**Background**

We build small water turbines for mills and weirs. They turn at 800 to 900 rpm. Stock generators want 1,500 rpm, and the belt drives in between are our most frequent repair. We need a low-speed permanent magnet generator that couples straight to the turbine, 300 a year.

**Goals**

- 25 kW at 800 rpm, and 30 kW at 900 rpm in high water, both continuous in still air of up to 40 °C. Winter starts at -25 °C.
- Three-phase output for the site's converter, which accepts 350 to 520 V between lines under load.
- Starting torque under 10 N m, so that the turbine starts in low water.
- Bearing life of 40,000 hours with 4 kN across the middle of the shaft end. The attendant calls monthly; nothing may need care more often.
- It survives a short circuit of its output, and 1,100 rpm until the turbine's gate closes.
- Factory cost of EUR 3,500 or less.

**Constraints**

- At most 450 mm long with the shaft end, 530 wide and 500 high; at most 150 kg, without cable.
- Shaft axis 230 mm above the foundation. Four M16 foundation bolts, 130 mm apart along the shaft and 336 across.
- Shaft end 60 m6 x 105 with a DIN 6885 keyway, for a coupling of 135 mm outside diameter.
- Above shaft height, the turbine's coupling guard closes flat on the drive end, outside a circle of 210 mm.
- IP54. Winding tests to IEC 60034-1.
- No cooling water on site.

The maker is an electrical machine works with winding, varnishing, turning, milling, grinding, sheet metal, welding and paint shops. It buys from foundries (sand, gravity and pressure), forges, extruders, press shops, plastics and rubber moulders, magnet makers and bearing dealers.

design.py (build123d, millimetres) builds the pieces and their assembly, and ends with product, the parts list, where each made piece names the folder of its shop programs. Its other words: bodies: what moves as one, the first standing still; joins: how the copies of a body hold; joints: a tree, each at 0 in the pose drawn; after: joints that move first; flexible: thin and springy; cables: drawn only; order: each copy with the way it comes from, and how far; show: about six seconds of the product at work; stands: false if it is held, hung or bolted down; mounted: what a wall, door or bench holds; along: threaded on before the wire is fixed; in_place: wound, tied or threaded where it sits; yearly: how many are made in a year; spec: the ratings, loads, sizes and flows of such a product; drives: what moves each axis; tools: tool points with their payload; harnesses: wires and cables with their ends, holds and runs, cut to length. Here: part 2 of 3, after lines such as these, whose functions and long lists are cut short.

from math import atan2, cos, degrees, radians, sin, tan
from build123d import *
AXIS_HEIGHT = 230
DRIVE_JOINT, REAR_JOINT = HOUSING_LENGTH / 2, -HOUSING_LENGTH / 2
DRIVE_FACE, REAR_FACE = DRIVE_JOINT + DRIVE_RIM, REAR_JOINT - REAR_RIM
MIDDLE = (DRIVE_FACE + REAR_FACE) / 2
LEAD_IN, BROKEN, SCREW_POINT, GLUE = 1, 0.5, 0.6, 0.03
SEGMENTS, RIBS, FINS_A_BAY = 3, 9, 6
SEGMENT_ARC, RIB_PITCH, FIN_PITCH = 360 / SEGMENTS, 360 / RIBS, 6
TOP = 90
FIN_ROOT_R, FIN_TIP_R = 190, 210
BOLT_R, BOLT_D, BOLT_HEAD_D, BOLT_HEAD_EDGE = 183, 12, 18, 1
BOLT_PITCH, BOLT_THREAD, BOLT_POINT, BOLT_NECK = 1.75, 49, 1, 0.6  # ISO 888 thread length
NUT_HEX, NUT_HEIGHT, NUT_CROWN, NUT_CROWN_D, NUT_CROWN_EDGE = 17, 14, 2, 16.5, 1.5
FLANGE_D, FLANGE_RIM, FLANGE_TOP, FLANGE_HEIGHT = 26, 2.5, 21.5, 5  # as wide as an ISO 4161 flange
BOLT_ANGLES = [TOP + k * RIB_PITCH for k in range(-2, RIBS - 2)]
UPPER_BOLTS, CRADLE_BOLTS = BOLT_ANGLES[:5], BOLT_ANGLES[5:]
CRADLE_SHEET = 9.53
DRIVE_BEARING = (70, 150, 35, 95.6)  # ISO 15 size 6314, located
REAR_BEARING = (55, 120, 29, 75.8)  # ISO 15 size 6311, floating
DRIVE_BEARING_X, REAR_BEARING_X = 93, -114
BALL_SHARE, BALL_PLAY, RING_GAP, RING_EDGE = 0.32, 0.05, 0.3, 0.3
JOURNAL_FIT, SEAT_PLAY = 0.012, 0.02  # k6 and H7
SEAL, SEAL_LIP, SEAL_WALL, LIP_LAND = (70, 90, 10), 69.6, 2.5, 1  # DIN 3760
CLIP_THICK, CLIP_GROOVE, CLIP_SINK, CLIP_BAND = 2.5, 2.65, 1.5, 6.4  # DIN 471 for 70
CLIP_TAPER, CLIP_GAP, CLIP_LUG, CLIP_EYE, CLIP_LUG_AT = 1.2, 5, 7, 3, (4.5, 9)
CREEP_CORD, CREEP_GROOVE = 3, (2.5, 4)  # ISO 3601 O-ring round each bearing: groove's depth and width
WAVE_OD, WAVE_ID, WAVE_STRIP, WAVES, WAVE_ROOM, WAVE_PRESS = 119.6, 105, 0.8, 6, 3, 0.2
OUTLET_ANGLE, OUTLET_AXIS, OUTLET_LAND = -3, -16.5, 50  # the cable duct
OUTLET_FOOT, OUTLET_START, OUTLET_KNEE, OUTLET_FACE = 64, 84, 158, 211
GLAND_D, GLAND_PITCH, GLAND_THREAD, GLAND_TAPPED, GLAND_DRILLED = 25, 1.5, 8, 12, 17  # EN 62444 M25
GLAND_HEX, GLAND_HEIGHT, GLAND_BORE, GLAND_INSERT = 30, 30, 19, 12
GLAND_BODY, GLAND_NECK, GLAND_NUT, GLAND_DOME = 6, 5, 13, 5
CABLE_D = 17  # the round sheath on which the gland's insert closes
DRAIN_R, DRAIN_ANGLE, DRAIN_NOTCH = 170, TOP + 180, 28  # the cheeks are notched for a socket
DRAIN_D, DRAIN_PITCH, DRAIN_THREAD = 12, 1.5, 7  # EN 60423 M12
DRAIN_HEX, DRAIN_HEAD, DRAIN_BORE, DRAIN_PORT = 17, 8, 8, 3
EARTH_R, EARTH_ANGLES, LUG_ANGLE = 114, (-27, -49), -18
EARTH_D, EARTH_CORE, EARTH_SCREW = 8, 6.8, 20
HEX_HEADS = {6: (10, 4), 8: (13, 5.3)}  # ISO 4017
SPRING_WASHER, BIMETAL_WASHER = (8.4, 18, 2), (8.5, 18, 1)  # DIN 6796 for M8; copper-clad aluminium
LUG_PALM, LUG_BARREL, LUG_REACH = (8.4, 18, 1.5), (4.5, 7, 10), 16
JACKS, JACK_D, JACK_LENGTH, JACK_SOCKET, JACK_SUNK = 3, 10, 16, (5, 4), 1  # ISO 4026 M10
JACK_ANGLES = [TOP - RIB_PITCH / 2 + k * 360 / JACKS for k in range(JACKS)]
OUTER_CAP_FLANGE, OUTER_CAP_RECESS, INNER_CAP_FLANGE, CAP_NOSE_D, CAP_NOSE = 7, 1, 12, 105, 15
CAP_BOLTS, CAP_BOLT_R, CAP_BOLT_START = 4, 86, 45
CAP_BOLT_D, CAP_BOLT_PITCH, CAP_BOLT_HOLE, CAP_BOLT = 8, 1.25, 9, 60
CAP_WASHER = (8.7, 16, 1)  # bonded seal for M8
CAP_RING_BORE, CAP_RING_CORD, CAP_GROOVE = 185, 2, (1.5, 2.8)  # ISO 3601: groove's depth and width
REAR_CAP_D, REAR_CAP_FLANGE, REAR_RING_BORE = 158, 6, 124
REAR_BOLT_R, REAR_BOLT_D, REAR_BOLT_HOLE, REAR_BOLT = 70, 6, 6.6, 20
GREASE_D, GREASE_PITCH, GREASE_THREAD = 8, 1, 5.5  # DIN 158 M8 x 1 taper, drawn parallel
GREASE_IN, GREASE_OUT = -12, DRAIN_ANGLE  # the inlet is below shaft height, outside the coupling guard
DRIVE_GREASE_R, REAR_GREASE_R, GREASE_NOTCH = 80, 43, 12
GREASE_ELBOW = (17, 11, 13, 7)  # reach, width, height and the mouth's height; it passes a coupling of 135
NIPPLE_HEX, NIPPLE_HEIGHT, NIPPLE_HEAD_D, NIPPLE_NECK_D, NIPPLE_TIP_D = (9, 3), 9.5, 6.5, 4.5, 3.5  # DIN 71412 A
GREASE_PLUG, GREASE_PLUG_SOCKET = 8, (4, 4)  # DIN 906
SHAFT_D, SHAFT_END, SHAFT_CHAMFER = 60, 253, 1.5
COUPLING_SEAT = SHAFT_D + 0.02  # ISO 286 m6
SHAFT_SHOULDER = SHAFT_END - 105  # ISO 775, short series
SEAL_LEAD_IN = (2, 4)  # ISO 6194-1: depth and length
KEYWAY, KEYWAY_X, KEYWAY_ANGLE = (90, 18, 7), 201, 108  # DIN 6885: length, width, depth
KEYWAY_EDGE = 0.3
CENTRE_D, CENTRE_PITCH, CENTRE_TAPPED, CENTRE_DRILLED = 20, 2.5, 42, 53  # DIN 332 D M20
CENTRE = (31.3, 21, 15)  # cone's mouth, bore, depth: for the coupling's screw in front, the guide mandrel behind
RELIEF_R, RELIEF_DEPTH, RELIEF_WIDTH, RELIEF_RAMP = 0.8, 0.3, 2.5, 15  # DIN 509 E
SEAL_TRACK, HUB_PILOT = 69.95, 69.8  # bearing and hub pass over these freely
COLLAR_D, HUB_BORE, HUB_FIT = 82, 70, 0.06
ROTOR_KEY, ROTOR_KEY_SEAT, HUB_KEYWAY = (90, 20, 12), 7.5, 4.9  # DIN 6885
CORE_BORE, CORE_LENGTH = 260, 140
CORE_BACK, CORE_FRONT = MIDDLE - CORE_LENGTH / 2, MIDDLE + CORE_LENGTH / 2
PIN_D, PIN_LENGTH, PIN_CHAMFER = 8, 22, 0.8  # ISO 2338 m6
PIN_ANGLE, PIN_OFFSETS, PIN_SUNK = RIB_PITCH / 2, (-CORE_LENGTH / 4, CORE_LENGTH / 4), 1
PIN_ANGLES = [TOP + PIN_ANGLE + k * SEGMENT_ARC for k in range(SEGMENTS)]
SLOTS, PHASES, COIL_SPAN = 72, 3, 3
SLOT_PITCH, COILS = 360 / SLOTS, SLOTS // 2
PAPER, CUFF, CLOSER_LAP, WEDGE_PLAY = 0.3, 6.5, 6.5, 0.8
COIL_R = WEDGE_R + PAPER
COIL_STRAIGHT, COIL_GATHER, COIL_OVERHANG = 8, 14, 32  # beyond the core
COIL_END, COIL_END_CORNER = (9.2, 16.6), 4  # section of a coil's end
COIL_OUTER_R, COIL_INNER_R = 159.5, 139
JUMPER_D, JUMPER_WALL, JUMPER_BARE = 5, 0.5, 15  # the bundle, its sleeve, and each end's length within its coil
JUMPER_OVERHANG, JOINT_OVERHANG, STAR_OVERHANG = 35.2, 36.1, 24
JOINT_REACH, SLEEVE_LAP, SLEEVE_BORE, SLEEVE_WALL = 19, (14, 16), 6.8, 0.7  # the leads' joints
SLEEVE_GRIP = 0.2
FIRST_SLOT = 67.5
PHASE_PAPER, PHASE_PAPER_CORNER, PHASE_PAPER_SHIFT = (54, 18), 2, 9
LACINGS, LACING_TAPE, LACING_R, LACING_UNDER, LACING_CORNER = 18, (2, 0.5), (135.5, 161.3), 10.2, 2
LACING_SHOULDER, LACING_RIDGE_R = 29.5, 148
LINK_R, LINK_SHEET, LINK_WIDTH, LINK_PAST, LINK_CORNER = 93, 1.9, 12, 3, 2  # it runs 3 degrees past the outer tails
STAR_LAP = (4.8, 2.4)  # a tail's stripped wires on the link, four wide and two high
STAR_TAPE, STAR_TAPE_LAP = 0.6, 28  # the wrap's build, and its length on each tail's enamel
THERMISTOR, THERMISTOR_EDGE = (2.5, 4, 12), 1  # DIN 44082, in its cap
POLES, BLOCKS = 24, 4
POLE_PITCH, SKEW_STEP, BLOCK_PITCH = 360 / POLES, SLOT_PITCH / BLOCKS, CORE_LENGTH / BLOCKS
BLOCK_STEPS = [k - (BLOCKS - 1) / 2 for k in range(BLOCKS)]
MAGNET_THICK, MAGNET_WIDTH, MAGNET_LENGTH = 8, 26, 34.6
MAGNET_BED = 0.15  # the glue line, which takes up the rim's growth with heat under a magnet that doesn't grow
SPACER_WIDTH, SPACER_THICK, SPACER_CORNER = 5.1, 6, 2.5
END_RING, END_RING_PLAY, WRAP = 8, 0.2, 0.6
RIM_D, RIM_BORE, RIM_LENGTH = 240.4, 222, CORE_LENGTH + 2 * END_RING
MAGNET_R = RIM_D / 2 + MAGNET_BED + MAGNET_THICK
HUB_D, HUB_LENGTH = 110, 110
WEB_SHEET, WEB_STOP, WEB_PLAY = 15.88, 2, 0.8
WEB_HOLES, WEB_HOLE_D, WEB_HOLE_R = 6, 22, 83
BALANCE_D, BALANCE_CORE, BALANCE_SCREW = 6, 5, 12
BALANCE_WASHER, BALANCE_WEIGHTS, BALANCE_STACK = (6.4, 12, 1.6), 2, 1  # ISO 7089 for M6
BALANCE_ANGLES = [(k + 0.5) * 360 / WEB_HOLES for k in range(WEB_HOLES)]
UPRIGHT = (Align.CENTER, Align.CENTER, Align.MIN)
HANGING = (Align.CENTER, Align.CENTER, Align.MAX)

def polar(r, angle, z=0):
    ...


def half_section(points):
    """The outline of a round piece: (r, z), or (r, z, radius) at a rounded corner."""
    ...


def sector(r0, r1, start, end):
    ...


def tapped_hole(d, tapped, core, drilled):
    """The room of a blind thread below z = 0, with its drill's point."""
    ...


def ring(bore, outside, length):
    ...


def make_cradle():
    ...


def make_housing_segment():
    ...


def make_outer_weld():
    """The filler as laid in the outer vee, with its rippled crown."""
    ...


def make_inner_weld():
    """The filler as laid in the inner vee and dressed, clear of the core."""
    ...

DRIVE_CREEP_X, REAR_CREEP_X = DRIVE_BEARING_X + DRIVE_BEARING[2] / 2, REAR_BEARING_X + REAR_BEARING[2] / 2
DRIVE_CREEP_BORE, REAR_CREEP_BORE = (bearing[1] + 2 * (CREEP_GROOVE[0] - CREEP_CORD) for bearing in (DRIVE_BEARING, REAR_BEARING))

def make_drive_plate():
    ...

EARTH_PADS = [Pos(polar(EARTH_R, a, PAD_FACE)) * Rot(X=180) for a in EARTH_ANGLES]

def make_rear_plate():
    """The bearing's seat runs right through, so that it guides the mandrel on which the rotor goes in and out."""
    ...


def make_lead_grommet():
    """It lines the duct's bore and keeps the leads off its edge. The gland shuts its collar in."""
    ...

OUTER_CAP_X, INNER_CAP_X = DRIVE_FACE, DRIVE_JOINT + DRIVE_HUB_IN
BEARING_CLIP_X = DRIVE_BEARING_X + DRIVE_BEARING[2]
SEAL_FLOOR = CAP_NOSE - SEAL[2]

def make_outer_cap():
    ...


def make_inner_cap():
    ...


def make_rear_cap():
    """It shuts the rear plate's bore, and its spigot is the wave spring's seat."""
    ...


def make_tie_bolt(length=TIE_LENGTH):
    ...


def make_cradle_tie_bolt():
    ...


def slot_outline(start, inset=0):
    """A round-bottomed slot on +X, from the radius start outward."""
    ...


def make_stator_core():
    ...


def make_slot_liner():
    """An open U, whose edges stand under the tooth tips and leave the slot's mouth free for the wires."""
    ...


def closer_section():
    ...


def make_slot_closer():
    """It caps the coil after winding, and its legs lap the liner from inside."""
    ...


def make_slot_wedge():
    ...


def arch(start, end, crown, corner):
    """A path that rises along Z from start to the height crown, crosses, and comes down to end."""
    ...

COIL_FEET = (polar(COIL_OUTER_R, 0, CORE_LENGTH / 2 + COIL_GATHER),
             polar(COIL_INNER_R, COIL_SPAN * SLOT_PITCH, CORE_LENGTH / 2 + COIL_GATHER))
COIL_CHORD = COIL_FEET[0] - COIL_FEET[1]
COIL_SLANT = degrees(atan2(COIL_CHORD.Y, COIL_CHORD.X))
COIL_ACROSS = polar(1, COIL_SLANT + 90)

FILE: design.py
def coil():
    """One coil of the chain winding. Its ends run from the outer tier to the inner, so that all coils nest."""
    straight = CORE_LENGTH / 2 + COIL_STRAIGHT
    crown = CORE_LENGTH / 2 + COIL_OVERHANG - COIL_END[1] / 2
    sides = [Rot(Z=a) * Pos(Z=straight) * slot_outline(COIL_R, PAPER) for a in (0, COIL_SPAN * SLOT_PITCH)]
    feet = [Plane(foot, x_dir=COIL_ACROSS, z_dir=(0, 0, 1)) * RectangleRounded(*COIL_END, COIL_END_CORNER) for foot in COIL_FEET]
    with BuildPart() as loop:
        for side, foot in zip(sides, feet):
            extrude(side, amount=straight, dir=(0, 0, -1))
            loft([side, foot], ruled=True)
        for a in (0, COIL_SPAN * SLOT_PITCH):
            extrude(Rot(Z=a) * closer_section(), amount=CORE_LENGTH / 2 + CUFF, dir=(0, 0, 1), mode=Mode.SUBTRACT)
        sweep(feet[0], arch(*COIL_FEET, crown, COIL_END[0]))
        mirror(about=Plane.XY)
    return loop.part


def strands(path):
    """The wires of one turn along a path."""
    with BuildPart() as bundle:
        with BuildSketch(Plane(path @ 0, z_dir=path % 0)):
            Circle(JUMPER_D / 2)
        sweep(path=path)
    return bundle.part


def behind(r, slots, overhang=COIL_GATHER + 2):
    """A point at the winding's rear end, so many slots from its first."""
    return polar(r, slots * SLOT_PITCH, -CORE_LENGTH / 2 - overhang)


def jumper_path():
    return arch(behind(COIL_INNER_R, COIL_SPAN), behind(COIL_OUTER_R, 2 * PHASES), -CORE_LENGTH / 2 - JUMPER_OVERHANG, JUMPER_D)


# The lead's joint lies on the coil ends, where a twelfth jumper would
TAIL_KNEE = behind(COIL_OUTER_R, 0, JOINT_OVERHANG)
TAIL_WAY = (behind(COIL_INNER_R, -COIL_SPAN, JOINT_OVERHANG) - TAIL_KNEE).normalized()
JOINT = Plane(TAIL_KNEE + TAIL_WAY * JOINT_REACH, z_dir=-TAIL_WAY).location


LINK_EDGES = (LINK_R - LINK_WIDTH / 2, LINK_R + LINK_WIDTH / 2)
LINK_FACE = STAR_OVERHANG + STAR_LAP[1] / 2
LINK_TAILS = [2 * k * SLOT_PITCH for k in range(PHASES)]


def star_tail(start, cover=0):
    """A winding's inner end on +X: round from the radius start inward, then laid flat across the star link."""
    with BuildPart() as tail:
        with BuildSketch(Plane.YZ.offset(start)):
            Circle(JUMPER_D / 2 + cover)
        extrude(amount=LINK_EDGES[1] + BROKEN - cover - start)
        with Locations((LINK_R + BROKEN / 2, 0)):
            Box(*[size + 2 * cover for size in (LINK_WIDTH + BROKEN, *STAR_LAP)])
    return tail.part


def make_phase_winding():
    count, step = COILS // PHASES, 2 * PHASES * SLOT_PITCH
    with BuildLine() as lead_tail:
        FilletPolyline(behind(COIL_OUTER_R, 0), TAIL_KNEE, JOINT.position, radius=JUMPER_D)
    one_coil, jumper = coil(), strands(jumper_path())
    with BuildPart() as winding:
        with PolarLocations(0, count):
            add(one_coil)
        with Locations([Rot(Z=k * step) for k in range(count - 1)]):
            add(jumper)
        add(strands(lead_tail.wire()))
        add(Rot(Z=-COIL_SPAN * SLOT_PITCH) * Pos(Z=-CORE_LENGTH / 2 - STAR_OVERHANG) * star_tail(COIL_INNER_R))
    return winding.part


def make_jumper_sleeve():
    """It covers a jumper from coil to coil, across the other two phases."""
    whole = jumper_path()
    path = whole.trim(JUMPER_BARE / whole.length, 1 - JUMPER_BARE / whole.length)
    with BuildPart() as sleeve:
        with BuildSketch(Plane(path @ 0, z_dir=path % 0)):
            Circle(JUMPER_D / 2 + JUMPER_WALL)
            Circle(JUMPER_D / 2 + GLUE, mode=Mode.SUBTRACT)
        sweep(path=path)
    return sleeve.part


def make_phase_paper():
    with BuildPart() as paper:
        with BuildSketch():
            RectangleRounded(*PHASE_PAPER, PHASE_PAPER_CORNER)
        extrude(amount=PAPER)
    return paper.part


def lacing_loop(over):
    """A loop that passes between two slots' coil sides and closes over the corners given as (r, overhang), from the outside in."""
    width, thick = LACING_TAPE
    with BuildPart() as lacing:
        with BuildSketch(Plane.XZ) as loop:
            Polygon(*[(r, LACING_UNDER) for r in LACING_R], *over, align=None)
            held = fillet(loop.vertices(), LACING_CORNER)
            offset(amount=thick)
            add(held, mode=Mode.SUBTRACT)
        extrude(amount=width / 2, both=True)
    return lacing.part


def over_sleeve(overhang, d):
    """The corners of a loop from the coil ends' outer shoulder over a sleeve that lies on them."""
    return [(LACING_R[1], LACING_SHOULDER), *[(LACING_RIDGE_R + side * 0.38 * d, overhang + d / 2) for side in (1, -1)]]


OVER_JUMPER = over_sleeve(JUMPER_OVERHANG, JUMPER_D + 2 * JUMPER_WALL)
OVER_JOINT = over_sleeve(JOINT_OVERHANG, SLEEVE_BORE + 2 * SLEEVE_WALL)


def make_lacing():
    return lacing_loop([(r, COIL_OVERHANG) for r in LACING_R[::-1]])


def make_jumper_lacing():
    return lacing_loop([*OVER_JUMPER, (LACING_R[0], COIL_OVERHANG)])


def make_joint_lacing():
    return lacing_loop([*OVER_JOINT, (LACING_R[0], COIL_OVERHANG)])


def make_link_lacing():
    """It ties down both a lead's joint and the star link."""
    edge, over = LINK_EDGES[0] - STAR_TAPE, STAR_TAPE + LACING_CORNER / 2
    return lacing_loop([*OVER_JOINT, (edge, LINK_FACE + LINK_SHEET + over), (edge, LINK_FACE - STAR_LAP[1])])


def link_outline():
    with BuildSketch() as outline:
        add(sector(*LINK_EDGES, -LINK_PAST, LINK_TAILS[-1] + LINK_PAST))
        fillet(outline.vertices(), LINK_CORNER)
    return outline.sketch


def make_star_link():
    """A bare strip. Each winding's tail is brazed across its whole width."""
    with BuildPart() as link:
        extrude(link_outline(), amount=LINK_SHEET)
    return link.part


def make_star_tape():
    """As wrapped round the brazed link and up the three tails."""
    tails = [Rot(Z=a) * Pos(Z=LINK_SHEET + STAR_LAP[1] / 2) for a in LINK_TAILS]
    with BuildPart() as tape:
        with BuildSketch(Plane.XY.offset(-STAR_TAPE)):
            add(link_outline())
            offset(amount=STAR_TAPE)
        extrude(amount=LINK_SHEET + 2 * STAR_TAPE)
        with Locations(tails):
            add(star_tail(LINK_EDGES[1] + STAR_TAPE_LAP, STAR_TAPE))
            add(star_tail(COIL_INNER_R), mode=Mode.SUBTRACT)
        add(make_star_link(), mode=Mode.SUBTRACT)
    return tape.part


# ---------------------------------------------------------------- rotor

HUB_BACK, HUB_FRONT = MIDDLE - HUB_LENGTH / 2, MIDDLE + HUB_LENGTH / 2
SHAFT_TAIL = REAR_BEARING_X - LEAD_IN
REAR_JOURNAL, DRIVE_JOURNAL, HUB_SEAT = REAR_BEARING[0] + JOURNAL_FIT, DRIVE_BEARING[0] + JOURNAL_FIT, HUB_BORE + HUB_FIT
# Shaft size and rear flank of each circlip groove
CLIP_GROOVES = [(HUB_BORE, HUB_BACK - CLIP_GROOVE), (DRIVE_BEARING[0], BEARING_CLIP_X)]
# Length, width, floor and middle of the DIN 6885 seats for the coupling's key and the rotor's
KEY_SEATS = [(*KEYWAY[:2], SHAFT_D / 2 - KEYWAY[2], KEYWAY_X), (*ROTOR_KEY[:2], HUB_BORE / 2 - ROTOR_KEY_SEAT, MIDDLE)]


def relief(r, shoulder, way):
    """(r, z) of the undercut in which a ground seat ends; way points from the shoulder along the seat."""
    floor = RELIEF_WIDTH - RELIEF_DEPTH / tan(radians(RELIEF_RAMP))
    return [(r, shoulder + way * RELIEF_WIDTH), (r - RELIEF_DEPTH, shoulder + way * floor), (r - RELIEF_DEPTH, shoulder, RELIEF_R)]


def centre(mouth, bore, depth, face, way):
    """(r, z) of a 60 degree centre hole, from its mouth inward."""
    return [(mouth / 2, face), (bore / 2, face + way * (mouth - bore) / 2 / tan(radians(30))), (bore / 2, face + way * depth)]


def shaft_outline():
    """(r, z) of the rear half and of the front half, each from its end to the collar."""
    rear, pilot, seat, collar = REAR_JOURNAL / 2, HUB_PILOT / 2, HUB_SEAT / 2, COLLAR_D / 2
    end, track, front = COUPLING_SEAT / 2, SEAL_TRACK / 2, DRIVE_JOURNAL / 2
    abutment = REAR_BEARING_X + REAR_BEARING[2]
    return ([(rear - LEAD_IN, SHAFT_TAIL), (rear, REAR_BEARING_X), *relief(rear, abutment, -1),
             (pilot - LEAD_IN, abutment), (pilot, abutment + LEAD_IN), (pilot, HUB_BACK), (seat, HUB_BACK + LEAD_IN),
             *relief(seat, HUB_FRONT, -1), (collar - BROKEN, HUB_FRONT), (collar, HUB_FRONT + BROKEN)],
            [(end - SHAFT_CHAMFER, SHAFT_END), (end, SHAFT_END - SHAFT_CHAMFER), *relief(end, SHAFT_SHOULDER, 1),
             (track - SEAL_LEAD_IN[0], SHAFT_SHOULDER), (track, SHAFT_SHOULDER - SEAL_LEAD_IN[1]), (track, BEARING_CLIP_X + CLIP_GROOVE),
             (front, BEARING_CLIP_X), *relief(front, DRIVE_BEARING_X, 1),
             (collar - BROKEN, DRIVE_BEARING_X), (collar, DRIVE_BEARING_X - BROKEN)])


def make_shaft():
    rear, front = shaft_outline()
    with BuildPart() as shaft:
        revolve(half_section([
            (0, SHAFT_TAIL + CENTRE[2]), *centre(*CENTRE, SHAFT_TAIL, 1)[::-1], *rear,
            *front[::-1], *centre(*CENTRE, SHAFT_END, -1), (0, SHAFT_END - CENTRE[2])]), Axis.Z)
        for d, z in CLIP_GROOVES:
            add(Pos(Z=z) * ring(d - 2 * CLIP_SINK, COLLAR_D, CLIP_GROOVE), mode=Mode.SUBTRACT)
        for length, width, floor, z in KEY_SEATS:
            with BuildSketch(Plane.YZ.offset(floor)):
                with Locations((0, z)):
                    SlotOverall(length, width, rotation=90)
            extrude(amount=width, mode=Mode.SUBTRACT)
            flanks = shaft.edges(Select.LAST).filter_by(lambda edge: abs(edge.center().Y) > 1)
            chamfer(flanks.filter_by(lambda edge: edge.bounding_box().min.X > floor + 1), KEYWAY_EDGE)
        with Locations(Pos(Z=SHAFT_END), Pos(Z=SHAFT_TAIL) * Rot(X=180)):
            add(tapped_hole(CENTRE_D, CENTRE_TAPPED, CENTRE_D - CENTRE_PITCH, CENTRE_DRILLED), mode=Mode.SUBTRACT)
    return shaft.part


def hub_outline():
    """(r, z) of the outside, with the web's stop, and of the bore, each from the front."""
    bore, seat, stop, end = HUB_BORE / 2, HUB_D / 2, HUB_D / 2 + WEB_STOP, HUB_LENGTH / 2
    return ([(seat - LEAD_IN, end), (seat, end - LEAD_IN), (seat, -WEB_SHEET / 2), (stop, -WEB_SHEET / 2),
             (stop, LEAD_IN - end), (stop - LEAD_IN, -end)],
            [(bore + LEAD_IN, end), (bore, end - LEAD_IN), (bore, LEAD_IN - end), (bore + LEAD_IN, -end)])


def make_rotor_hub():
    outside, bore = hub_outline()
    with BuildPart() as hub:
        revolve(half_section(outside + bore[::-1]), Axis.Z)
        Box(HUB_BORE / 2 + HUB_KEYWAY, ROTOR_KEY[1], HUB_LENGTH, align=(Align.MIN, Align.CENTER, Align.CENTER), mode=Mode.SUBTRACT)
    return hub.part


def web_outline():
    with BuildSketch() as outline:
        Circle((RIM_BORE - WEB_PLAY) / 2)
        Circle((HUB_D + WEB_PLAY) / 2, mode=Mode.SUBTRACT)
        with PolarLocations(WEB_HOLE_R, WEB_HOLES):
            Circle(WEB_HOLE_D / 2, mode=Mode.SUBTRACT)
    return outline.sketch


def make_rotor_web():
    with BuildPart() as web:
        extrude(web_outline(), amount=WEB_SHEET)
        with Locations([polar(WEB_HOLE_R, a) for a in BALANCE_ANGLES]):
            Hole(BALANCE_D / 2)
    return web.part


def rim_bores():
    """(r, z) of the rear bore, which ends at the web's stop, and of the front one, each from its mouth."""
    bore, stop, end = RIM_BORE / 2, RIM_BORE / 2 - WEB_STOP, RIM_LENGTH / 2
    return ([(bore + LEAD_IN, -end), (bore, LEAD_IN - end), (bore, WEB_SHEET / 2)],
            [(stop + LEAD_IN, end), (stop, end - LEAD_IN), (stop, WEB_SHEET / 2)])


def make_rotor_rim():
    rear, front = rim_bores()
    with BuildPart() as rim:
        revolve(half_section([*rear, *front[::-1], (RIM_D / 2, RIM_LENGTH / 2), (RIM_D / 2, -RIM_LENGTH / 2)]), Axis.Z)
        chamfer(rim.edges().filter_by(GeomType.CIRCLE).group_by(SortBy.RADIUS)[-1], BROKEN)
    return rim.part


def make_magnet():
    with BuildPart() as magnet:
        with BuildSketch():
            with Locations((-RIM_D / 2, 0)):
                Circle(MAGNET_R)
                Circle(RIM_D / 2 + MAGNET_BED, mode=Mode.SUBTRACT)
            Rectangle(MAGNET_WIDTH, MAGNET_WIDTH, mode=Mode.INTERSECT)
        extrude(amount=MAGNET_LENGTH / 2, both=True)
    return magnet.part


def make_magnet_spacer():
    """A stepped strip that fills the gap between two poles and sets their skew. Each step stands back from its magnet's corner."""
    shift, ends = RIM_D / 2 * radians(SKEW_STEP), CORE_LENGTH / 2
    levels = [-ends, *[(s + 0.5) * BLOCK_PITCH + SPACER_CORNER for s in BLOCK_STEPS[:-1]], ends]
    side = [Vector(s * shift + SPACER_WIDTH / 2, y) for k, s in enumerate(BLOCK_STEPS) for y in levels[k:k + 2]]
    with BuildPart() as spacer:
        with BuildSketch() as outline:
            Polygon(*side, *[-corner for corner in side], align=None)
            fillet([outline.vertices().sort_by_distance(root * way)[0] for root in side[1:-1:2] for way in (1, -1)], SPACER_CORNER)
        extrude(amount=SPACER_THICK)
    return spacer.part

def make_end_ring():
    return ring(RIM_D + END_RING_PLAY, 2 * MAGNET_R, END_RING)


def make_magnet_wrap():
    return ring(2 * (MAGNET_R + GLUE), 2 * (MAGNET_R + WRAP), RIM_LENGTH)


# ---------------------------------------------------------------- bought parts

def ball_row(bore, outside, width, play=0):
    """The room that a bearing's balls run in."""
    with BuildPart() as row:
        with Locations((0, 0, width / 2)):
            Torus((bore + outside) / 4, BALL_SHARE * (outside - bore) / 2 + play)
    return row.part


def make_inner_ring(bore, outside, width, over_inner):
    with BuildPart() as race:
        add(ring(bore, over_inner, width))
        add(ball_row(bore, outside, width, BALL_PLAY), mode=Mode.SUBTRACT)
    return race.part


def make_outer_ring(bore, outside, width, over_inner):
    with BuildPart() as race:
        add(ring(over_inner + 2 * RING_GAP, outside, width))
        chamfer(race.edges().filter_by(GeomType.CIRCLE).group_by(SortBy.RADIUS)[-1], RING_EDGE)
        add(ball_row(bore, outside, width))
    return race.part


def make_shaft_seal():
    lip, case, width = SEAL_LIP / 2, SEAL[1] / 2, SEAL[2]
    heel, floor = lip + LIP_LAND, width - SEAL_WALL
    with BuildPart() as seal:
        revolve(half_section([
            (case, 0), (case, width), (heel, width), (heel, width / 2), (lip, 3 * LIP_LAND), (lip, 2 * LIP_LAND), (heel, LIP_LAND),
            (heel + SEAL_WALL, LIP_LAND), (heel + SEAL_WALL, floor), (case - SEAL_WALL, floor), (case - SEAL_WALL, 0)]), Axis.Z)
    return seal.part


def make_o_ring(bore, cord):
    with BuildPart() as o_ring:
        Torus((bore + cord) / 2, cord / 2)
    return o_ring.part


def make_wave_spring():
    swing = (WAVE_ROOM - WAVE_STRIP) / 2 + WAVE_PRESS
    rims = [Edge.make_spline([polar(d / 2, a, swing * cos(radians(WAVES * a)) - WAVE_STRIP / 2) for a in range(0, 360, 5)],
                             periodic=True, parameters=list(range(0, 365, 5))) for d in (WAVE_ID, WAVE_OD)]
    with BuildPart() as spring:
        add(Solid.extrude(Face.make_surface_from_curves(*rims), (0, 0, WAVE_STRIP)))
    return spring.part


def make_circlip(shaft):
    groove = shaft / 2 - CLIP_SINK
    with BuildPart() as clip:
        with BuildSketch():
            with Locations((-CLIP_TAPER, 0)):
                Circle(groove + CLIP_BAND - CLIP_TAPER)
            with Locations([polar(groove + CLIP_LUG_AT[0], side * CLIP_LUG_AT[1]) for side in (-1, 1)]):
                Circle(CLIP_LUG / 2)
                Circle(CLIP_EYE / 2, mode=Mode.SUBTRACT)
            Circle(groove, mode=Mode.SUBTRACT)
            Rectangle(shaft, CLIP_GAP, align=(Align.MIN, Align.CENTER), mode=Mode.SUBTRACT)
        extrude(amount=CLIP_THICK)
    return clip.part


def make_rotor_key():
    with BuildPart() as key:
        with BuildSketch():
            SlotOverall(*ROTOR_KEY[:2], rotation=90)
        extrude(amount=ROTOR_KEY[2])
    return key.part


def shank(d, length):
    with BuildPart() as rod:
        Cylinder(d / 2, length, align=HANGING)
        chamfer(rod.edges().sort_by(Axis.Z)[0], SCREW_POINT)
    return rod.part


def hexagon(flats, height, bevel=1):
    """A hexagon with its top corners turned off."""
    corner = flats / 2 / cos(radians(30)) + 0.1
    with BuildPart() as head:
        with BuildSketch():
            RegularPolygon(flats / 2, 6, major_radius=False)
        extrude(amount=height)
        revolve(half_section([(0, 0), (corner, 0), (corner, height - bevel), (flats / 2 - BROKEN, height), (0, height)]),
                Axis.Z, mode=Mode.INTERSECT)
    return head.part


def make_lock_nut():
    """A flanged nut whose round crown grips the thread."""
    crown = NUT_CROWN_D / 2
    with BuildPart() as nut:
        add(hexagon(NUT_HEX, NUT_HEIGHT - NUT_CROWN, BROKEN))
        revolve(half_section([(0, 0), (FLANGE_D / 2, 0), (FLANGE_D / 2, FLANGE_RIM, NUT_CROWN_EDGE),
                              (FLANGE_TOP / 2, FLANGE_HEIGHT, NUT_CROWN_EDGE), (crown, FLANGE_HEIGHT),
                              (crown, NUT_HEIGHT, NUT_CROWN_EDGE), (0, NUT_HEIGHT)]), Axis.Z)
        Hole(BOLT_D / 2)
    return nut.part


def make_jacking_screw():
    with BuildPart() as screw:
        add(shank(JACK_D, JACK_LENGTH))
        with BuildSketch():
            RegularPolygon(JACK_SOCKET[0] / 2, 6, major_radius=False)
        extrude(amount=-JACK_SOCKET[1], mode=Mode.SUBTRACT)
    return screw.part


def make_hex_bolt(d, length):
    with BuildPart() as bolt:
        add(hexagon(*HEX_HEADS[d]))
        add(shank(d, length))
    return bolt.part


def make_cap_washer():
    return ring(*CAP_WASHER)


def make_balance_washer():
    return ring(*BALANCE_WASHER)


def make_spring_washer():
    """A conical washer, pressed flat."""
    return ring(*SPRING_WASHER)


def make_gland():
    with BuildPart() as gland:
        Cylinder(GLAND_HEX / 2 - 1, GLAND_HEIGHT, align=UPRIGHT)
        fillet(gland.edges().sort_by(Axis.Z)[-1], GLAND_DOME)
        add(hexagon(GLAND_HEX, GLAND_BODY))
        add(Pos(Z=GLAND_BODY + GLAND_NECK) * hexagon(GLAND_HEX, GLAND_NUT))
        add(shank(GLAND_D, GLAND_THREAD))
        revolve(half_section([(0, -GLAND_THREAD), (GLAND_BORE / 2, -GLAND_THREAD), (GLAND_BORE / 2, GLAND_INSERT),
                              (CABLE_D / 2, GLAND_HEIGHT - GLAND_INSERT), (CABLE_D / 2, GLAND_HEIGHT), (0, GLAND_HEIGHT)]),
                Axis.Z, mode=Mode.SUBTRACT)
    return gland.part


def make_drain_plug():
    """A port in each flat lets water out, however the plug comes to stand. Its filter is left out."""
    with BuildPart() as plug:
        add(hexagon(DRAIN_HEX, DRAIN_HEAD))
        add(shank(DRAIN_D, DRAIN_THREAD))
        with Locations((0, 0, DRAIN_HEAD - DRAIN_PORT / 2)):
            Cylinder(DRAIN_BORE / 2, DRAIN_HEAD + DRAIN_THREAD, align=HANGING, mode=Mode.SUBTRACT)
        with Locations([Plane((0, 0, DRAIN_HEAD / 2), z_dir=polar(1, a)) for a in (30, 90, 150)]):
            Hole(DRAIN_PORT / 2)
    return plug.part


def make_grease_nipple():
    """Its bore, ball and spring are left out."""
    head, neck, tip, foot = NIPPLE_HEAD_D / 2, NIPPLE_NECK_D / 2, NIPPLE_TIP_D / 2, NIPPLE_HEX[1]
    with BuildPart() as nipple:
        add(hexagon(*NIPPLE_HEX, BROKEN))
        add(shank(GREASE_D, GREASE_THREAD))
        revolve(half_section([(0, foot), (head, foot), (neck, foot + neck), (head, NIPPLE_HEIGHT - neck),
                              (tip, NIPPLE_HEIGHT), (0, NIPPLE_HEIGHT)]), Axis.Z)
    return nipple.part


ELBOW_MOUTH = Pos(GREASE_ELBOW[0], 0, GREASE_ELBOW[3]) * Rot(Y=90)


def make_grease_elbow():
    """It turns a port of the outer cap outward, along X, away from the coupling."""
    reach, width, height, middle = GREASE_ELBOW
    with BuildPart() as elbow:
        add(shank(GREASE_D, GREASE_THREAD))
        with Locations((-width / 2, 0, 0)):
            Box(reach + width / 2, width, height, align=(Align.MIN, Align.CENTER, Align.MIN))
        with Locations(ELBOW_MOUTH):
            Cylinder(GREASE_D / 2, GREASE_PLUG, align=HANGING, mode=Mode.SUBTRACT)
            Cylinder(GREASE_D / 4, reach, align=HANGING, mode=Mode.SUBTRACT)
        with Locations((0, 0, middle)):
            Cylinder(GREASE_D / 4, middle + GREASE_THREAD, align=HANGING, mode=Mode.SUBTRACT)
    return elbow.part


def make_grease_plug():
    with BuildPart() as plug:
        add(shank(GREASE_D, GREASE_PLUG))
        with BuildSketch():
            RegularPolygon(GREASE_PLUG_SOCKET[0] / 2, 6, major_radius=False)
        extrude(amount=-GREASE_PLUG_SOCKET[1], mode=Mode.SUBTRACT)
    return plug.part


def make_core_pin():
    with BuildPart() as pin:
        Cylinder(PIN_D / 2, PIN_LENGTH, align=UPRIGHT)
        chamfer(pin.edges().filter_by(GeomType.CIRCLE), PIN_CHAMFER)
    return pin.part


def make_joint_sleeve():
    """As shrunk: on the winding's tail above z = 0, on the lead below."""
    tail, lead = (JUMPER_D - SLEEVE_GRIP) / 2, SLEEVE_BORE / 2
    bore = [(tail, SLEEVE_LAP[0]), (tail, SLEEVE_LAP[0] / 2), (lead, 1), (lead, -SLEEVE_LAP[1])]
    with BuildPart() as sleeve:
        revolve(half_section(bore + [(r + SLEEVE_WALL, z) for r, z in bore[::-1]]), Axis.Z)
    return sleeve.part


def make_thermistor():
    with BuildPart() as bead:
        with BuildSketch():
            RectangleRounded(*THERMISTOR[:2], THERMISTOR_EDGE)
        extrude(amount=THERMISTOR[2])
    return bead.part


def make_bimetal_washer():
    return ring(*BIMETAL_WASHER)


def make_earth_lug():
    """A crimped ring lug with its barrel along X."""
    bore, outside, length = LUG_BARREL
    with BuildPart() as lug:
        with BuildSketch():
            Circle(LUG_PALM[1] / 2)
            Rectangle(LUG_REACH + 1, bore, align=(Align.MIN, Align.CENTER))
            Circle(LUG_PALM[0] / 2, mode=Mode.SUBTRACT)
        extrude(amount=LUG_PALM[2])
        with Locations(Pos(LUG_REACH, 0, outside / 2) * Rot(Y=90)):
            add(ring(bore, outside, length))
    return lug.part


# ---------------------------------------------------------------- assembly

def on_axis(x, angle=0, r=0):
    """A place at x along the shaft, turned about it by angle and r out from it."""
    return Pos(x, 0, AXIS_HEIGHT) * Plane.YZ.location * Rot(Z=angle) * Pos(X=r)


def point(x, r=0, angle=0):
    return list(on_axis(x, angle, r).position)


def outward(angle):
    return [0, cos(radians(angle)), sin(radians(angle))]


def copies(name, count, first=1):
    return [f"{name}-{k}" for k in range(first, first + count)]


FLIPPED, RADIAL = Rot(X=180), Plane.YZ.location
SLOT_ANGLES = [FIRST_SLOT + k * SLOT_PITCH for k in range(SLOTS)]
COIL_ANGLES = SLOT_ANGLES[::2]
# One loop crosses the middle of each jumper; the last three cross the leads' joints
LACING_ANGLES = [a + (COIL_SPAN / 2 + PHASES) * SLOT_PITCH for a in COIL_ANGLES]
SEAM_ANGLES = [TOP + (k - 0.5) * SEGMENT_ARC for k in range(SEGMENTS)]
POLE_ANGLES = [KEYWAY_ANGLE + k * POLE_PITCH for k in range(POLES)]
CAP_ANGLES = [CAP_BOLT_START + k * 360 / CAP_BOLTS for k in range(CAP_BOLTS)]
JOINT_SEATS = [on_axis(MIDDLE, a) * JOINT for a in COIL_ANGLES[:PHASES]]
EARTH_SEATS = [on_axis(REAR_JOINT) * pad for pad in EARTH_PADS]
LUG_SEAT = EARTH_SEATS[0] * Pos(Z=BIMETAL_WASHER[2]) * Rot(Z=LUG_ANGLE)
OUTLET_X = REAR_JOINT + OUTLET_AXIS
# One thermistor lies on the inner flank of a coil end of each phase
BESIDE_COIL = Plane(COIL_FEET[1] - COIL_ACROSS * (COIL_END[0] + THERMISTOR[0]) / 2, x_dir=COIL_ACROSS, z_dir=(0, 0, 1)).location
THERMISTOR_SEATS = [on_axis(MIDDLE - 2 * COIL_FEET[1].Z - THERMISTOR[2], a) * BESIDE_COIL for a in COIL_ANGLES[-4 * PHASES:-3 * PHASES]]

if __name__ == "__main__":
    segment, winding, liner, wedge = make_housing_segment(), make_phase_winding(), make_slot_liner(), make_slot_wedge()
    paper, lacing, magnet, spacer = make_phase_paper(), make_lacing(), make_magnet(), make_magnet_spacer()
    end_ring, washer, sleeve = make_end_ring(), make_cap_washer(), make_joint_sleeve()
    lock_nut, spring_washer, thermistor = make_lock_nut(), make_spring_washer(), make_thermistor()
    tie_bolt, cradle_tie_bolt, bimetal_washer = make_tie_bolt(), make_cradle_tie_bolt(), make_bimetal_washer()
    cap_bolt, earth_screw = make_hex_bolt(CAP_BOLT_D, CAP_BOLT), make_hex_bolt(EARTH_D, EARTH_SCREW)
    rear_bolt, jacking_screw = make_hex_bolt(REAR_BOLT_D, REAR_BOLT), make_jacking_screw()
    outer_weld, inner_weld, closer = make_outer_weld(), make_inner_weld(), make_slot_closer()
    jumper_sleeve, jumper_lacing, link_lacing = make_jumper_sleeve(), make_jumper_lacing(), make_link_lacing()
    balance_screw, balance_washer = make_hex_bolt(BALANCE_D, BALANCE_SCREW), make_balance_washer()
    grease_elbow = make_grease_elbow()
    core_pin, drain_plug, grease_nipple, grease_plug = make_core_pin(), make_drain_plug(), make_grease_nipple(), make_grease_plug()

    # Each paper lies on a coil end's inner flank, where the next phase bears on it, and stands past both ends of their overlap
    flank = (COIL_FEET[0] + COIL_FEET[1]) / 2 - COIL_ACROSS * (COIL_END[0] / 2 + PAPER) + polar(PHASE_PAPER_SHIFT, COIL_SLANT)
    on_flank = Plane((flank.X, flank.Y, 0), x_dir=COIL_CHORD, z_dir=COIL_ACROSS).location
    paper_x = [MIDDLE + way * (flank.Z + PHASE_PAPER[1] / 2) for way in (1, -1)]
    loops = [on_axis(CORE_BACK, a) * FLIPPED for a in LACING_ANGLES]
    poles = [[on_axis(MIDDLE + s * BLOCK_PITCH, a + s * SKEW_STEP, RIM_D / 2) for s in BLOCK_STEPS] for a in POLE_ANGLES]
    nut_seats = [on_axis(REAR_FACE if a in UPPER_BOLTS else REAR_FACE - CRADLE_SHEET, a, BOLT_R) for a in BOLT_ANGLES]
    cap_seats = [on_axis(OUTER_CAP_X + OUTER_CAP_FLANGE, a, CAP_BOLT_R) for a in CAP_ANGLES]
    earth_stacks = [LUG_SEAT * Pos(Z=LUG_PALM[2]), EARTH_SEATS[1] * Pos(Z=BIMETAL_WASHER[2])]
    weight_seats = [on_axis(MIDDLE - WEB_SHEET / 2, KEYWAY_ANGLE + a, WEB_HOLE_R) * FLIPPED for a in BALANCE_ANGLES[:BALANCE_WEIGHTS]]
    pin_tips = [on_axis(MIDDLE + x, a, FIN_ROOT_R - PIN_SUNK - PIN_LENGTH) for a in PIN_ANGLES for x in PIN_OFFSETS]
    link_seat = on_axis(CORE_BACK - LINK_FACE - LINK_SHEET, FIRST_SLOT - COIL_SPAN * SLOT_PITCH)
    weight_stack = [Pos(Z=k * BALANCE_WASHER[2]) for k in range(BALANCE_STACK + 1)]
    elbow_seats = [on_axis(OUTER_CAP_X + OUTER_CAP_FLANGE, a, DRIVE_GREASE_R) for a in (GREASE_IN, GREASE_OUT)]
    inlets, outlets = [[on_axis(OUTER_CAP_X + OUTER_CAP_FLANGE, a, DRIVE_GREASE_R) * ELBOW_MOUTH,
                        on_axis(REAR_FACE - REAR_CAP_FLANGE, a, REAR_GREASE_R) * FLIPPED] for a in (GREASE_IN, GREASE_OUT)]

    assembly = Compound(children=[
        Location((MIDDLE, 0, 0)) * make_cradle(),  # Cradle-1
        *[on_axis(0, TOP + k * SEGMENT_ARC) * segment for k in range(SEGMENTS)],  # Housing segment
        *[on_axis(0, a) * outer_weld for a in SEAM_ANGLES],  # Outer weld
        *[on_axis(0, a) * inner_weld for a in SEAM_ANGLES],  # Inner weld
        on_axis(DRIVE_JOINT) * make_drive_plate(),  # Drive plate-1
        on_axis(REAR_JOINT) * make_rear_plate(),  # Rear plate-1
        *[seat * FLIPPED * lock_nut for seat in nut_seats],  # Lock nut
        *[on_axis(DRIVE_FACE - BOLT_D, a, BOLT_R) * tie_bolt for a in UPPER_BOLTS],  # Tie bolt
        *[on_axis(DRIVE_FACE + CRADLE_SHEET, a, BOLT_R) * cradle_tie_bolt for a in CRADLE_BOLTS],  # Cradle tie bolt
        *[on_axis(DRIVE_FACE - JACK_SUNK, a, BOLT_R) * jacking_screw for a in JACK_ANGLES],  # Jacking screw
        on_axis(DRIVE_FACE, DRAIN_ANGLE, DRAIN_R) * drain_plug,  # Drain plug-1
        on_axis(REAR_FACE, DRAIN_ANGLE, DRAIN_R) * FLIPPED * drain_plug,  # Drain plug-2
        on_axis(OUTER_CAP_X) * make_outer_cap(),  # Outer cap-1
        on_axis(INNER_CAP_X) * make_inner_cap(),  # Inner cap-1
        on_axis(REAR_FACE) * make_rear_cap(),  # Rear cap-1
        *[on_axis(REAR_FACE - REAR_CAP_FLANGE, a, REAR_BOLT_R) * FLIPPED * rear_bolt for a in CAP_ANGLES],  # Rear cap bolt
        on_axis(REAR_FACE + CAP_GROOVE[0] - CAP_RING_CORD / 2) * make_o_ring(REAR_RING_BORE, CAP_RING_CORD),  # Rear cap O-ring-1
        *[seat * washer for seat in cap_seats],  # Cap washer
        *[seat * Pos(Z=CAP_WASHER[2]) * cap_bolt for seat in cap_seats],  # Cap bolt
        *[seat * grease_elbow for seat in elbow_seats],  # Grease elbow
        *[seat * grease_nipple for seat in inlets],  # Grease nipple
        *[seat * Pos(Z=GREASE_PLUG - GREASE_THREAD) * grease_plug for seat in outlets],  # Grease plug
        on_axis(OUTER_CAP_X + SEAL_FLOOR) * make_shaft_seal(),  # Shaft seal-1
        on_axis(DRIVE_BEARING_X) * make_outer_ring(*DRIVE_BEARING),  # Drive bearing outer-1
        on_axis(DRIVE_BEARING_X) * make_inner_ring(*DRIVE_BEARING),  # Drive bearing inner-1
        on_axis(REAR_BEARING_X) * make_outer_ring(*REAR_BEARING),  # Rear bearing outer-1
        on_axis(REAR_BEARING_X) * make_inner_ring(*REAR_BEARING),  # Rear bearing inner-1
        on_axis(REAR_BEARING_X - WAVE_ROOM / 2) * make_wave_spring(),  # Wave spring-1
        on_axis(REAR_CREEP_X) * make_o_ring(REAR_CREEP_BORE, CREEP_CORD),  # Bearing O-ring-1
        on_axis(DRIVE_CREEP_X) * make_o_ring(DRIVE_CREEP_BORE, CREEP_CORD),  # Drive bearing O-ring-1
        on_axis(OUTER_CAP_X - CAP_GROOVE[0] + CAP_RING_CORD / 2) * make_o_ring(CAP_RING_BORE, CAP_RING_CORD),  # Cap O-ring-1
        on_axis(MIDDLE, FIRST_SLOT) * make_stator_core(),  # Stator core-1
        *[tip * RADIAL * core_pin for tip in pin_tips],  # Core pin
        *[on_axis(MIDDLE, a) * liner for a in SLOT_ANGLES],  # Slot liner
        *[on_axis(MIDDLE, a) * closer for a in SLOT_ANGLES],  # Slot closer
        *[on_axis(MIDDLE, a) * wedge for a in SLOT_ANGLES],  # Slot wedge
        *[on_axis(MIDDLE, a) * winding for a in COIL_ANGLES[:PHASES]],  # Phase winding
        *[on_axis(x, a) * on_flank * paper for x in paper_x for a in COIL_ANGLES],  # Phase paper
        *[on_axis(MIDDLE, a) * jumper_sleeve for a in COIL_ANGLES[:-PHASES]],  # Jumper sleeve
        *[on_axis(CORE_FRONT, a) * lacing for a in LACING_ANGLES[::COILS // LACINGS]],  # Lacing
        *[loop * jumper_lacing for loop in loops[:-PHASES]],  # Jumper lacing
        *[loop * link_lacing for loop in loops[-PHASES:-1]],  # Link lacing
        loops[-1] * make_joint_lacing(),  # Joint lacing-1
        link_seat * make_star_link(),  # Star link-1
        link_seat * make_star_tape(),  # Star tape-1
        *[seat * thermistor for seat in THERMISTOR_SEATS],  # Thermistor
        *[seat * sleeve for seat in JOINT_SEATS],  # Joint sleeve
        on_axis(OUTLET_X, OUTLET_ANGLE, OUTLET_FACE) * RADIAL * make_gland(),  # Gland-1
        on_axis(OUTLET_X, OUTLET_ANGLE, OUTLET_FACE - GLAND_DRILLED) * RADIAL * make_lead_grommet(),  # Lead grommet-1
        *[seat * bimetal_washer for seat in EARTH_SEATS],  # Bimetal washer
        LUG_SEAT * make_earth_lug(),  # Earth lug-1
        *[pad * spring_washer for pad in earth_stacks],  # Earth washer
        *[pad * Pos(Z=SPRING_WASHER[2]) * earth_screw for pad in earth_stacks],  # Earth screw
        on_axis(0, KEYWAY_ANGLE) * make_shaft(),  # Shaft-1
        on_axis(MIDDLE, KEYWAY_ANGLE, HUB_BORE / 2 - ROTOR_KEY_SEAT) * RADIAL * make_rotor_key(),  # Rotor key-1
        on_axis(HUB_BACK - CLIP_THICK) * make_circlip(HUB_BORE),  # Hub circlip-1
        on_axis(BEARING_CLIP_X, 180) * make_circlip(DRIVE_BEARING[0]),  # Bearing circlip-1
        on_axis(MIDDLE, KEYWAY_ANGLE) * make_rotor_hub(),  # Rotor hub-1
        on_axis(MIDDLE - WEB_SHEET / 2, KEYWAY_ANGLE) * make_rotor_web(),  # Rotor web-1
        on_axis(MIDDLE, KEYWAY_ANGLE) * make_rotor_rim(),  # Rotor rim-1
        *[place * magnet for pole in poles[0::2] for place in pole],  # North magnet
        *[place * magnet for pole in poles[1::2] for place in pole],  # South magnet
        *[on_axis(MIDDLE, a + POLE_PITCH / 2, RIM_D / 2) * RADIAL * spacer for a in POLE_ANGLES],  # Magnet spacer
        *[on_axis(x) * end_ring for x in (CORE_FRONT, CORE_BACK - END_RING)],  # End ring
        on_axis(MIDDLE - RIM_LENGTH / 2) * make_magnet_wrap(),  # Magnet wrap-1
        *[seat * level * balance_washer for level in weight_stack[:-1] for seat in weight_seats],  # Balance washer
        *[seat * weight_stack[-1] * balance_screw for seat in weight_seats],  # Balance screw
    ])


def made(folder, material, finish):
    return {"folder": folder, "material": material, "finish": finish}


def thread(d, pitch, end, male):
    return [{"male": male, "d": d, "pitch": pitch, "from": [0, 0, 0], "to": [0, 0, end]}]


def put(names, way, travel):
    return {"put": [names] if isinstance(names, str) else names, "from": way, "travel": travel}


def coiled(outer, inner, height, turned):
    """The way of a lead's spare length on the floor: a flat spiral from the rear plate's side."""
    return [list(polar(outer + (inner - outer) * a / turned, 180 - a, height) + (0, SPARE_Y)) for a in range(0, turned + 1, 15)]


# The red, a silicone alkyd for 180 C, is sprayed on the assembled machine, so threads and joint faces are bare.
RED, PRIMER = "#b5302a paint", "#6d7378 paint"
FRONT, BACK = [1, 0, 0], [-1, 0, 0]
SEGMENT_COPIES, WINDINGS = copies("Housing segment", SEGMENTS), copies("Phase winding", PHASES)
LINERS, WEDGES, SPACERS = copies("Slot liner", SLOTS), copies("Slot wedge", SLOTS), copies("Magnet spacer", POLES)
PAPERS, CLOSERS, SLEEVES = copies("Phase paper", 2 * COILS), copies("Slot closer", SLOTS), copies("Joint sleeve", PHASES)
FRONT_LACES = copies("Lacing", LACINGS)
REAR_LACES = [*copies("Jumper lacing", COILS - PHASES), *copies("Link lacing", PHASES - 1), "Joint lacing-1"]
OUTER_WELDS, INNER_WELDS = copies("Outer weld", SEGMENTS), copies("Inner weld", SEGMENTS)
NUTS, THERMISTORS, JUMPER_SLEEVES = copies("Lock nut", RIBS), copies("Thermistor", PHASES), copies("Jumper sleeve", COILS - PHASES)
POLE_COPIES = [copies(("North magnet", "South magnet")[k % 2], BLOCKS, k // 2 * BLOCKS + 1) for k in range(POLES)]
PIN_PAIRS = [copies("Core pin", len(PIN_OFFSETS), k * len(PIN_OFFSETS) + 1) for k in range(SEGMENTS)]
MAGNETS = [name for pole in POLE_COPIES for name in pole]
LEADS = {"U": "brown", "V": "black", "W": "grey"}
CORD = {"bought": "flat braided aramid lacing cord 2x0.5, class H", "material": "aramid twine", "finish": "white fabric"}
FILLER = {"bought": "MIG filler wire ER4043 (AlSi5) 1.6, as laid", "material": "aluminium A356"}
# x, radius and angle at which the leads, and the thermistors' wires, are bound to the coil ends with glass tape
TAPE_AT, PAIR_AT = (-94, 127, 32.5), (-92, 132.5, -7.5)
PASSING_AT = (-104, 123, 57)  # lead W passes inside the other two
# Outside, the cable lies in a loop behind the machine, round the coiled earth lead
CABLE_LENGTH, EARTH_LENGTH, SPARE_Y = 1000, 1500, 450
CABLE_LOOP, CABLE_RISE = [[-130, 400, 170], [-100, 580, 90], [0, 640, 50], [100, 580, 50], [130, 250, CABLE_D / 2]], 40
EARTH_COIL = [[-138, 190, 194], [-128, 255, 168], [-115, 290, 90], [-110, 340, 15], *coiled(122, 52, 4, 690)]
LUG_END = list((LUG_SEAT * Pos(LUG_REACH + LUG_BARREL[2], 0, LUG_BARREL[1] / 2)).position)

product = {
    "name": "Low-speed permanent magnet generator",
    "yearly": 300,
    "pieces": {
        "Cradle": made("cradle", "mild steel S235", RED),
        "Housing segment": made("housing_segment", "aluminium 6063-T6", RED),
        "Drive plate": made("drive_plate", "aluminium A356", RED),  # A356-T6
        "Rear plate": made("rear_plate", "aluminium A356", RED),  # A356-T6
        "Tie bolt": made("tie_bolt", "bolt steel 23MnB4", RED),
        "Cradle tie bolt": made("cradle_tie_bolt", "bolt steel 23MnB4", RED),
        "Lead grommet": made("lead_grommet", "PTFE", "white plastic"),
        "Outer cap": made("outer_cap", "aluminium 6061-T6", RED),
        "Inner cap": made("inner_cap", "aluminium 6061-T6", "aluminium"),
        "Rear cap": made("rear_cap", "aluminium 6061-T6", RED),
        "Stator core": made("stator_core", "electrical steel M270-35A", "steel"),
        "Slot liner": made("slot_liner", "aramid paper", "#ece4cc plastic"),
        "Slot closer": made("slot_closer", "aramid paper", "#ece4cc plastic"),
        "Slot wedge": made("slot_wedge", "G10 laminate", "#b9c27a plastic"),  # G11, its grade for 180 C
        "Phase winding": made("phase_winding", "copper winding", "copper"),  # wires drawn as solid bundles
        "Phase paper": made("phase_paper", "aramid paper", "#ece4cc plastic"),
        "Star link": made("star_link", "copper ETP", "copper"),
        "Shaft": made("shaft", "alloy steel 42CrMo4", "steel"),
        "Rotor hub": made("rotor_hub", "structural steel S355", PRIMER),
        "Rotor web": made("rotor_web", "structural steel S355", PRIMER),
        "Rotor rim": made("rotor_rim", "structural steel S355", PRIMER),
        "North magnet": made("north_magnet", "magnet NdFeB", "nickel"),
        "South magnet": made("south_magnet", "magnet NdFeB", "nickel"),
        "Magnet spacer": made("magnet_spacer", "G10 laminate", "#b9c27a plastic"),  # G11
        "End ring": made("end_ring", "G10 laminate", "#b9c27a plastic"),  # G11
        "Magnet wrap": made("magnet_wrap", "insulation winding", "#d8cf9a plastic"),  # class H glass banding tape
        # Each bearing is a Z of clearance C3, drawn without its balls, cage and shield
        "Drive bearing outer": {"bought": "BEARING 6314"},
        "Drive bearing inner": {"bought": "BEARING 6314"},
        "Rear bearing outer": {"bought": "BEARING 6311"},
        "Rear bearing inner": {"bought": "BEARING 6311"},
        "Shaft seal": {"bought": "radial shaft seal DIN 3760 A 70x90x10", "material": "rubber FKM",
                       "finish": "black rubber", "grams": 40},
        "Wave spring": {"bought": "wave spring washer 119.6x105x0.8 for a 120 bearing, 6 waves, 4.5 free, 500 N at 3",
                        "material": "spring steel", "finish": "blackened steel", "flexible": True},
        "Bearing O-ring": {"bought": f"ORING {REAR_CREEP_BORE:g}x{CREEP_CORD}", "material": "rubber FKM"},
        "Drive bearing O-ring": {"bought": f"ORING {DRIVE_CREEP_BORE:g}x{CREEP_CORD}", "material": "rubber FKM"},
        "Cap O-ring": {"bought": f"ORING {CAP_RING_BORE}x{CAP_RING_CORD}", "material": "rubber FKM"},
        "Rear cap O-ring": {"bought": f"ORING {REAR_RING_BORE}x{CAP_RING_CORD}", "material": "rubber FKM"},
        "Hub circlip": {"bought": "circlip DIN 471 70x2.5", "material": "spring steel",
                        "finish": "blackened steel", "flexible": True},
        "Bearing circlip": {"bought": "circlip DIN 471 70x2.5", "material": "spring steel",
                            "finish": "blackened steel", "flexible": True},
        "Rotor key": {"bought": "parallel key DIN 6885 A 20x12x90", "material": "steel C45", "finish": "steel"},
        "Core pin": {"bought": f"ISO2338 {PIN_D}x{PIN_LENGTH}", "material": "stainless steel 303", "finish": RED},
        "Drain plug": {"bought": f"drain and breather plug M{DRAIN_D}x{DRAIN_PITCH} IP66, with sintered filter and silicone O-ring",
                       "material": "stainless steel 303", "finish": "steel", "grams": 12,
                       "threads": thread(DRAIN_D, DRAIN_PITCH, -DRAIN_THREAD, male=True)},
        "Grease elbow": {"bought": f"grease elbow M{GREASE_D}x{GREASE_PITCH}, 90 degrees, male to female",
                         "material": "free-cutting steel 11SMnPb30", "finish": "zinc steel",
                         "threads": [*thread(GREASE_D, GREASE_PITCH, -GREASE_THREAD, male=True),
                                     {"male": False, "d": GREASE_D, "pitch": GREASE_PITCH,
                                      "from": [GREASE_ELBOW[0], 0, GREASE_ELBOW[3]],
                                      "to": [GREASE_ELBOW[0] - GREASE_PLUG, 0, GREASE_ELBOW[3]]}]},
        "Grease nipple": {"bought": f"grease nipple DIN 71412 A M{GREASE_D}x{GREASE_PITCH}", "material": "free-cutting steel 11SMnPb30",
                          "finish": "zinc steel", "grams": 4, "threads": thread(GREASE_D, GREASE_PITCH, -GREASE_THREAD, male=True)},
        "Grease plug": {"bought": f"taper plug DIN 906 M{GREASE_D}x{GREASE_PITCH}", "material": "cold-heading steel C10C",
                        "finish": "zinc steel", "grams": 2, "threads": thread(GREASE_D, GREASE_PITCH, -GREASE_PLUG, male=True)},
        "Outer weld": {**FILLER, "finish": RED},
        "Inner weld": {**FILLER, "finish": "aluminium"},

        "Lock nut": {"bought": "all-metal flange lock nut M12, 17 across flats, class 10", "material": "bolt steel 23MnB4",
                     "finish": RED, "threads": thread(BOLT_D, BOLT_PITCH, NUT_HEIGHT, male=False)},
        "Cap bolt": {"bought": f"ISO4017 M8x{CAP_BOLT}", "finish": RED},
        "Rear cap bolt": {"bought": f"ISO4017 M{REAR_BOLT_D}x{REAR_BOLT}", "finish": RED},
        "Cap washer": {"bought": "bonded sealing washer 8.7x16x1, steel with FKM lip", "material": "mild steel S235", "finish": RED},
        "Jacking screw": {"bought": f"ISO4026 M{JACK_D}x{JACK_LENGTH}", "finish": RED},
        "Balance screw": {"bought": f"ISO4017 M{BALANCE_D}x{BALANCE_SCREW}"},
        "Balance washer": {"bought": f"ISO7089 M{BALANCE_D}"},
        "Earth screw": {"bought": f"ISO4017 M8x{EARTH_SCREW}"},
        "Earth washer": {"bought": "conical spring washer DIN 6796 8.4x18x2", "material": "spring steel", "finish": "zinc steel"},
        "Bimetal washer": {"bought": "copper-clad aluminium washer 8.5x18x1", "material": "aluminium 1050-H14", "finish": "copper"},
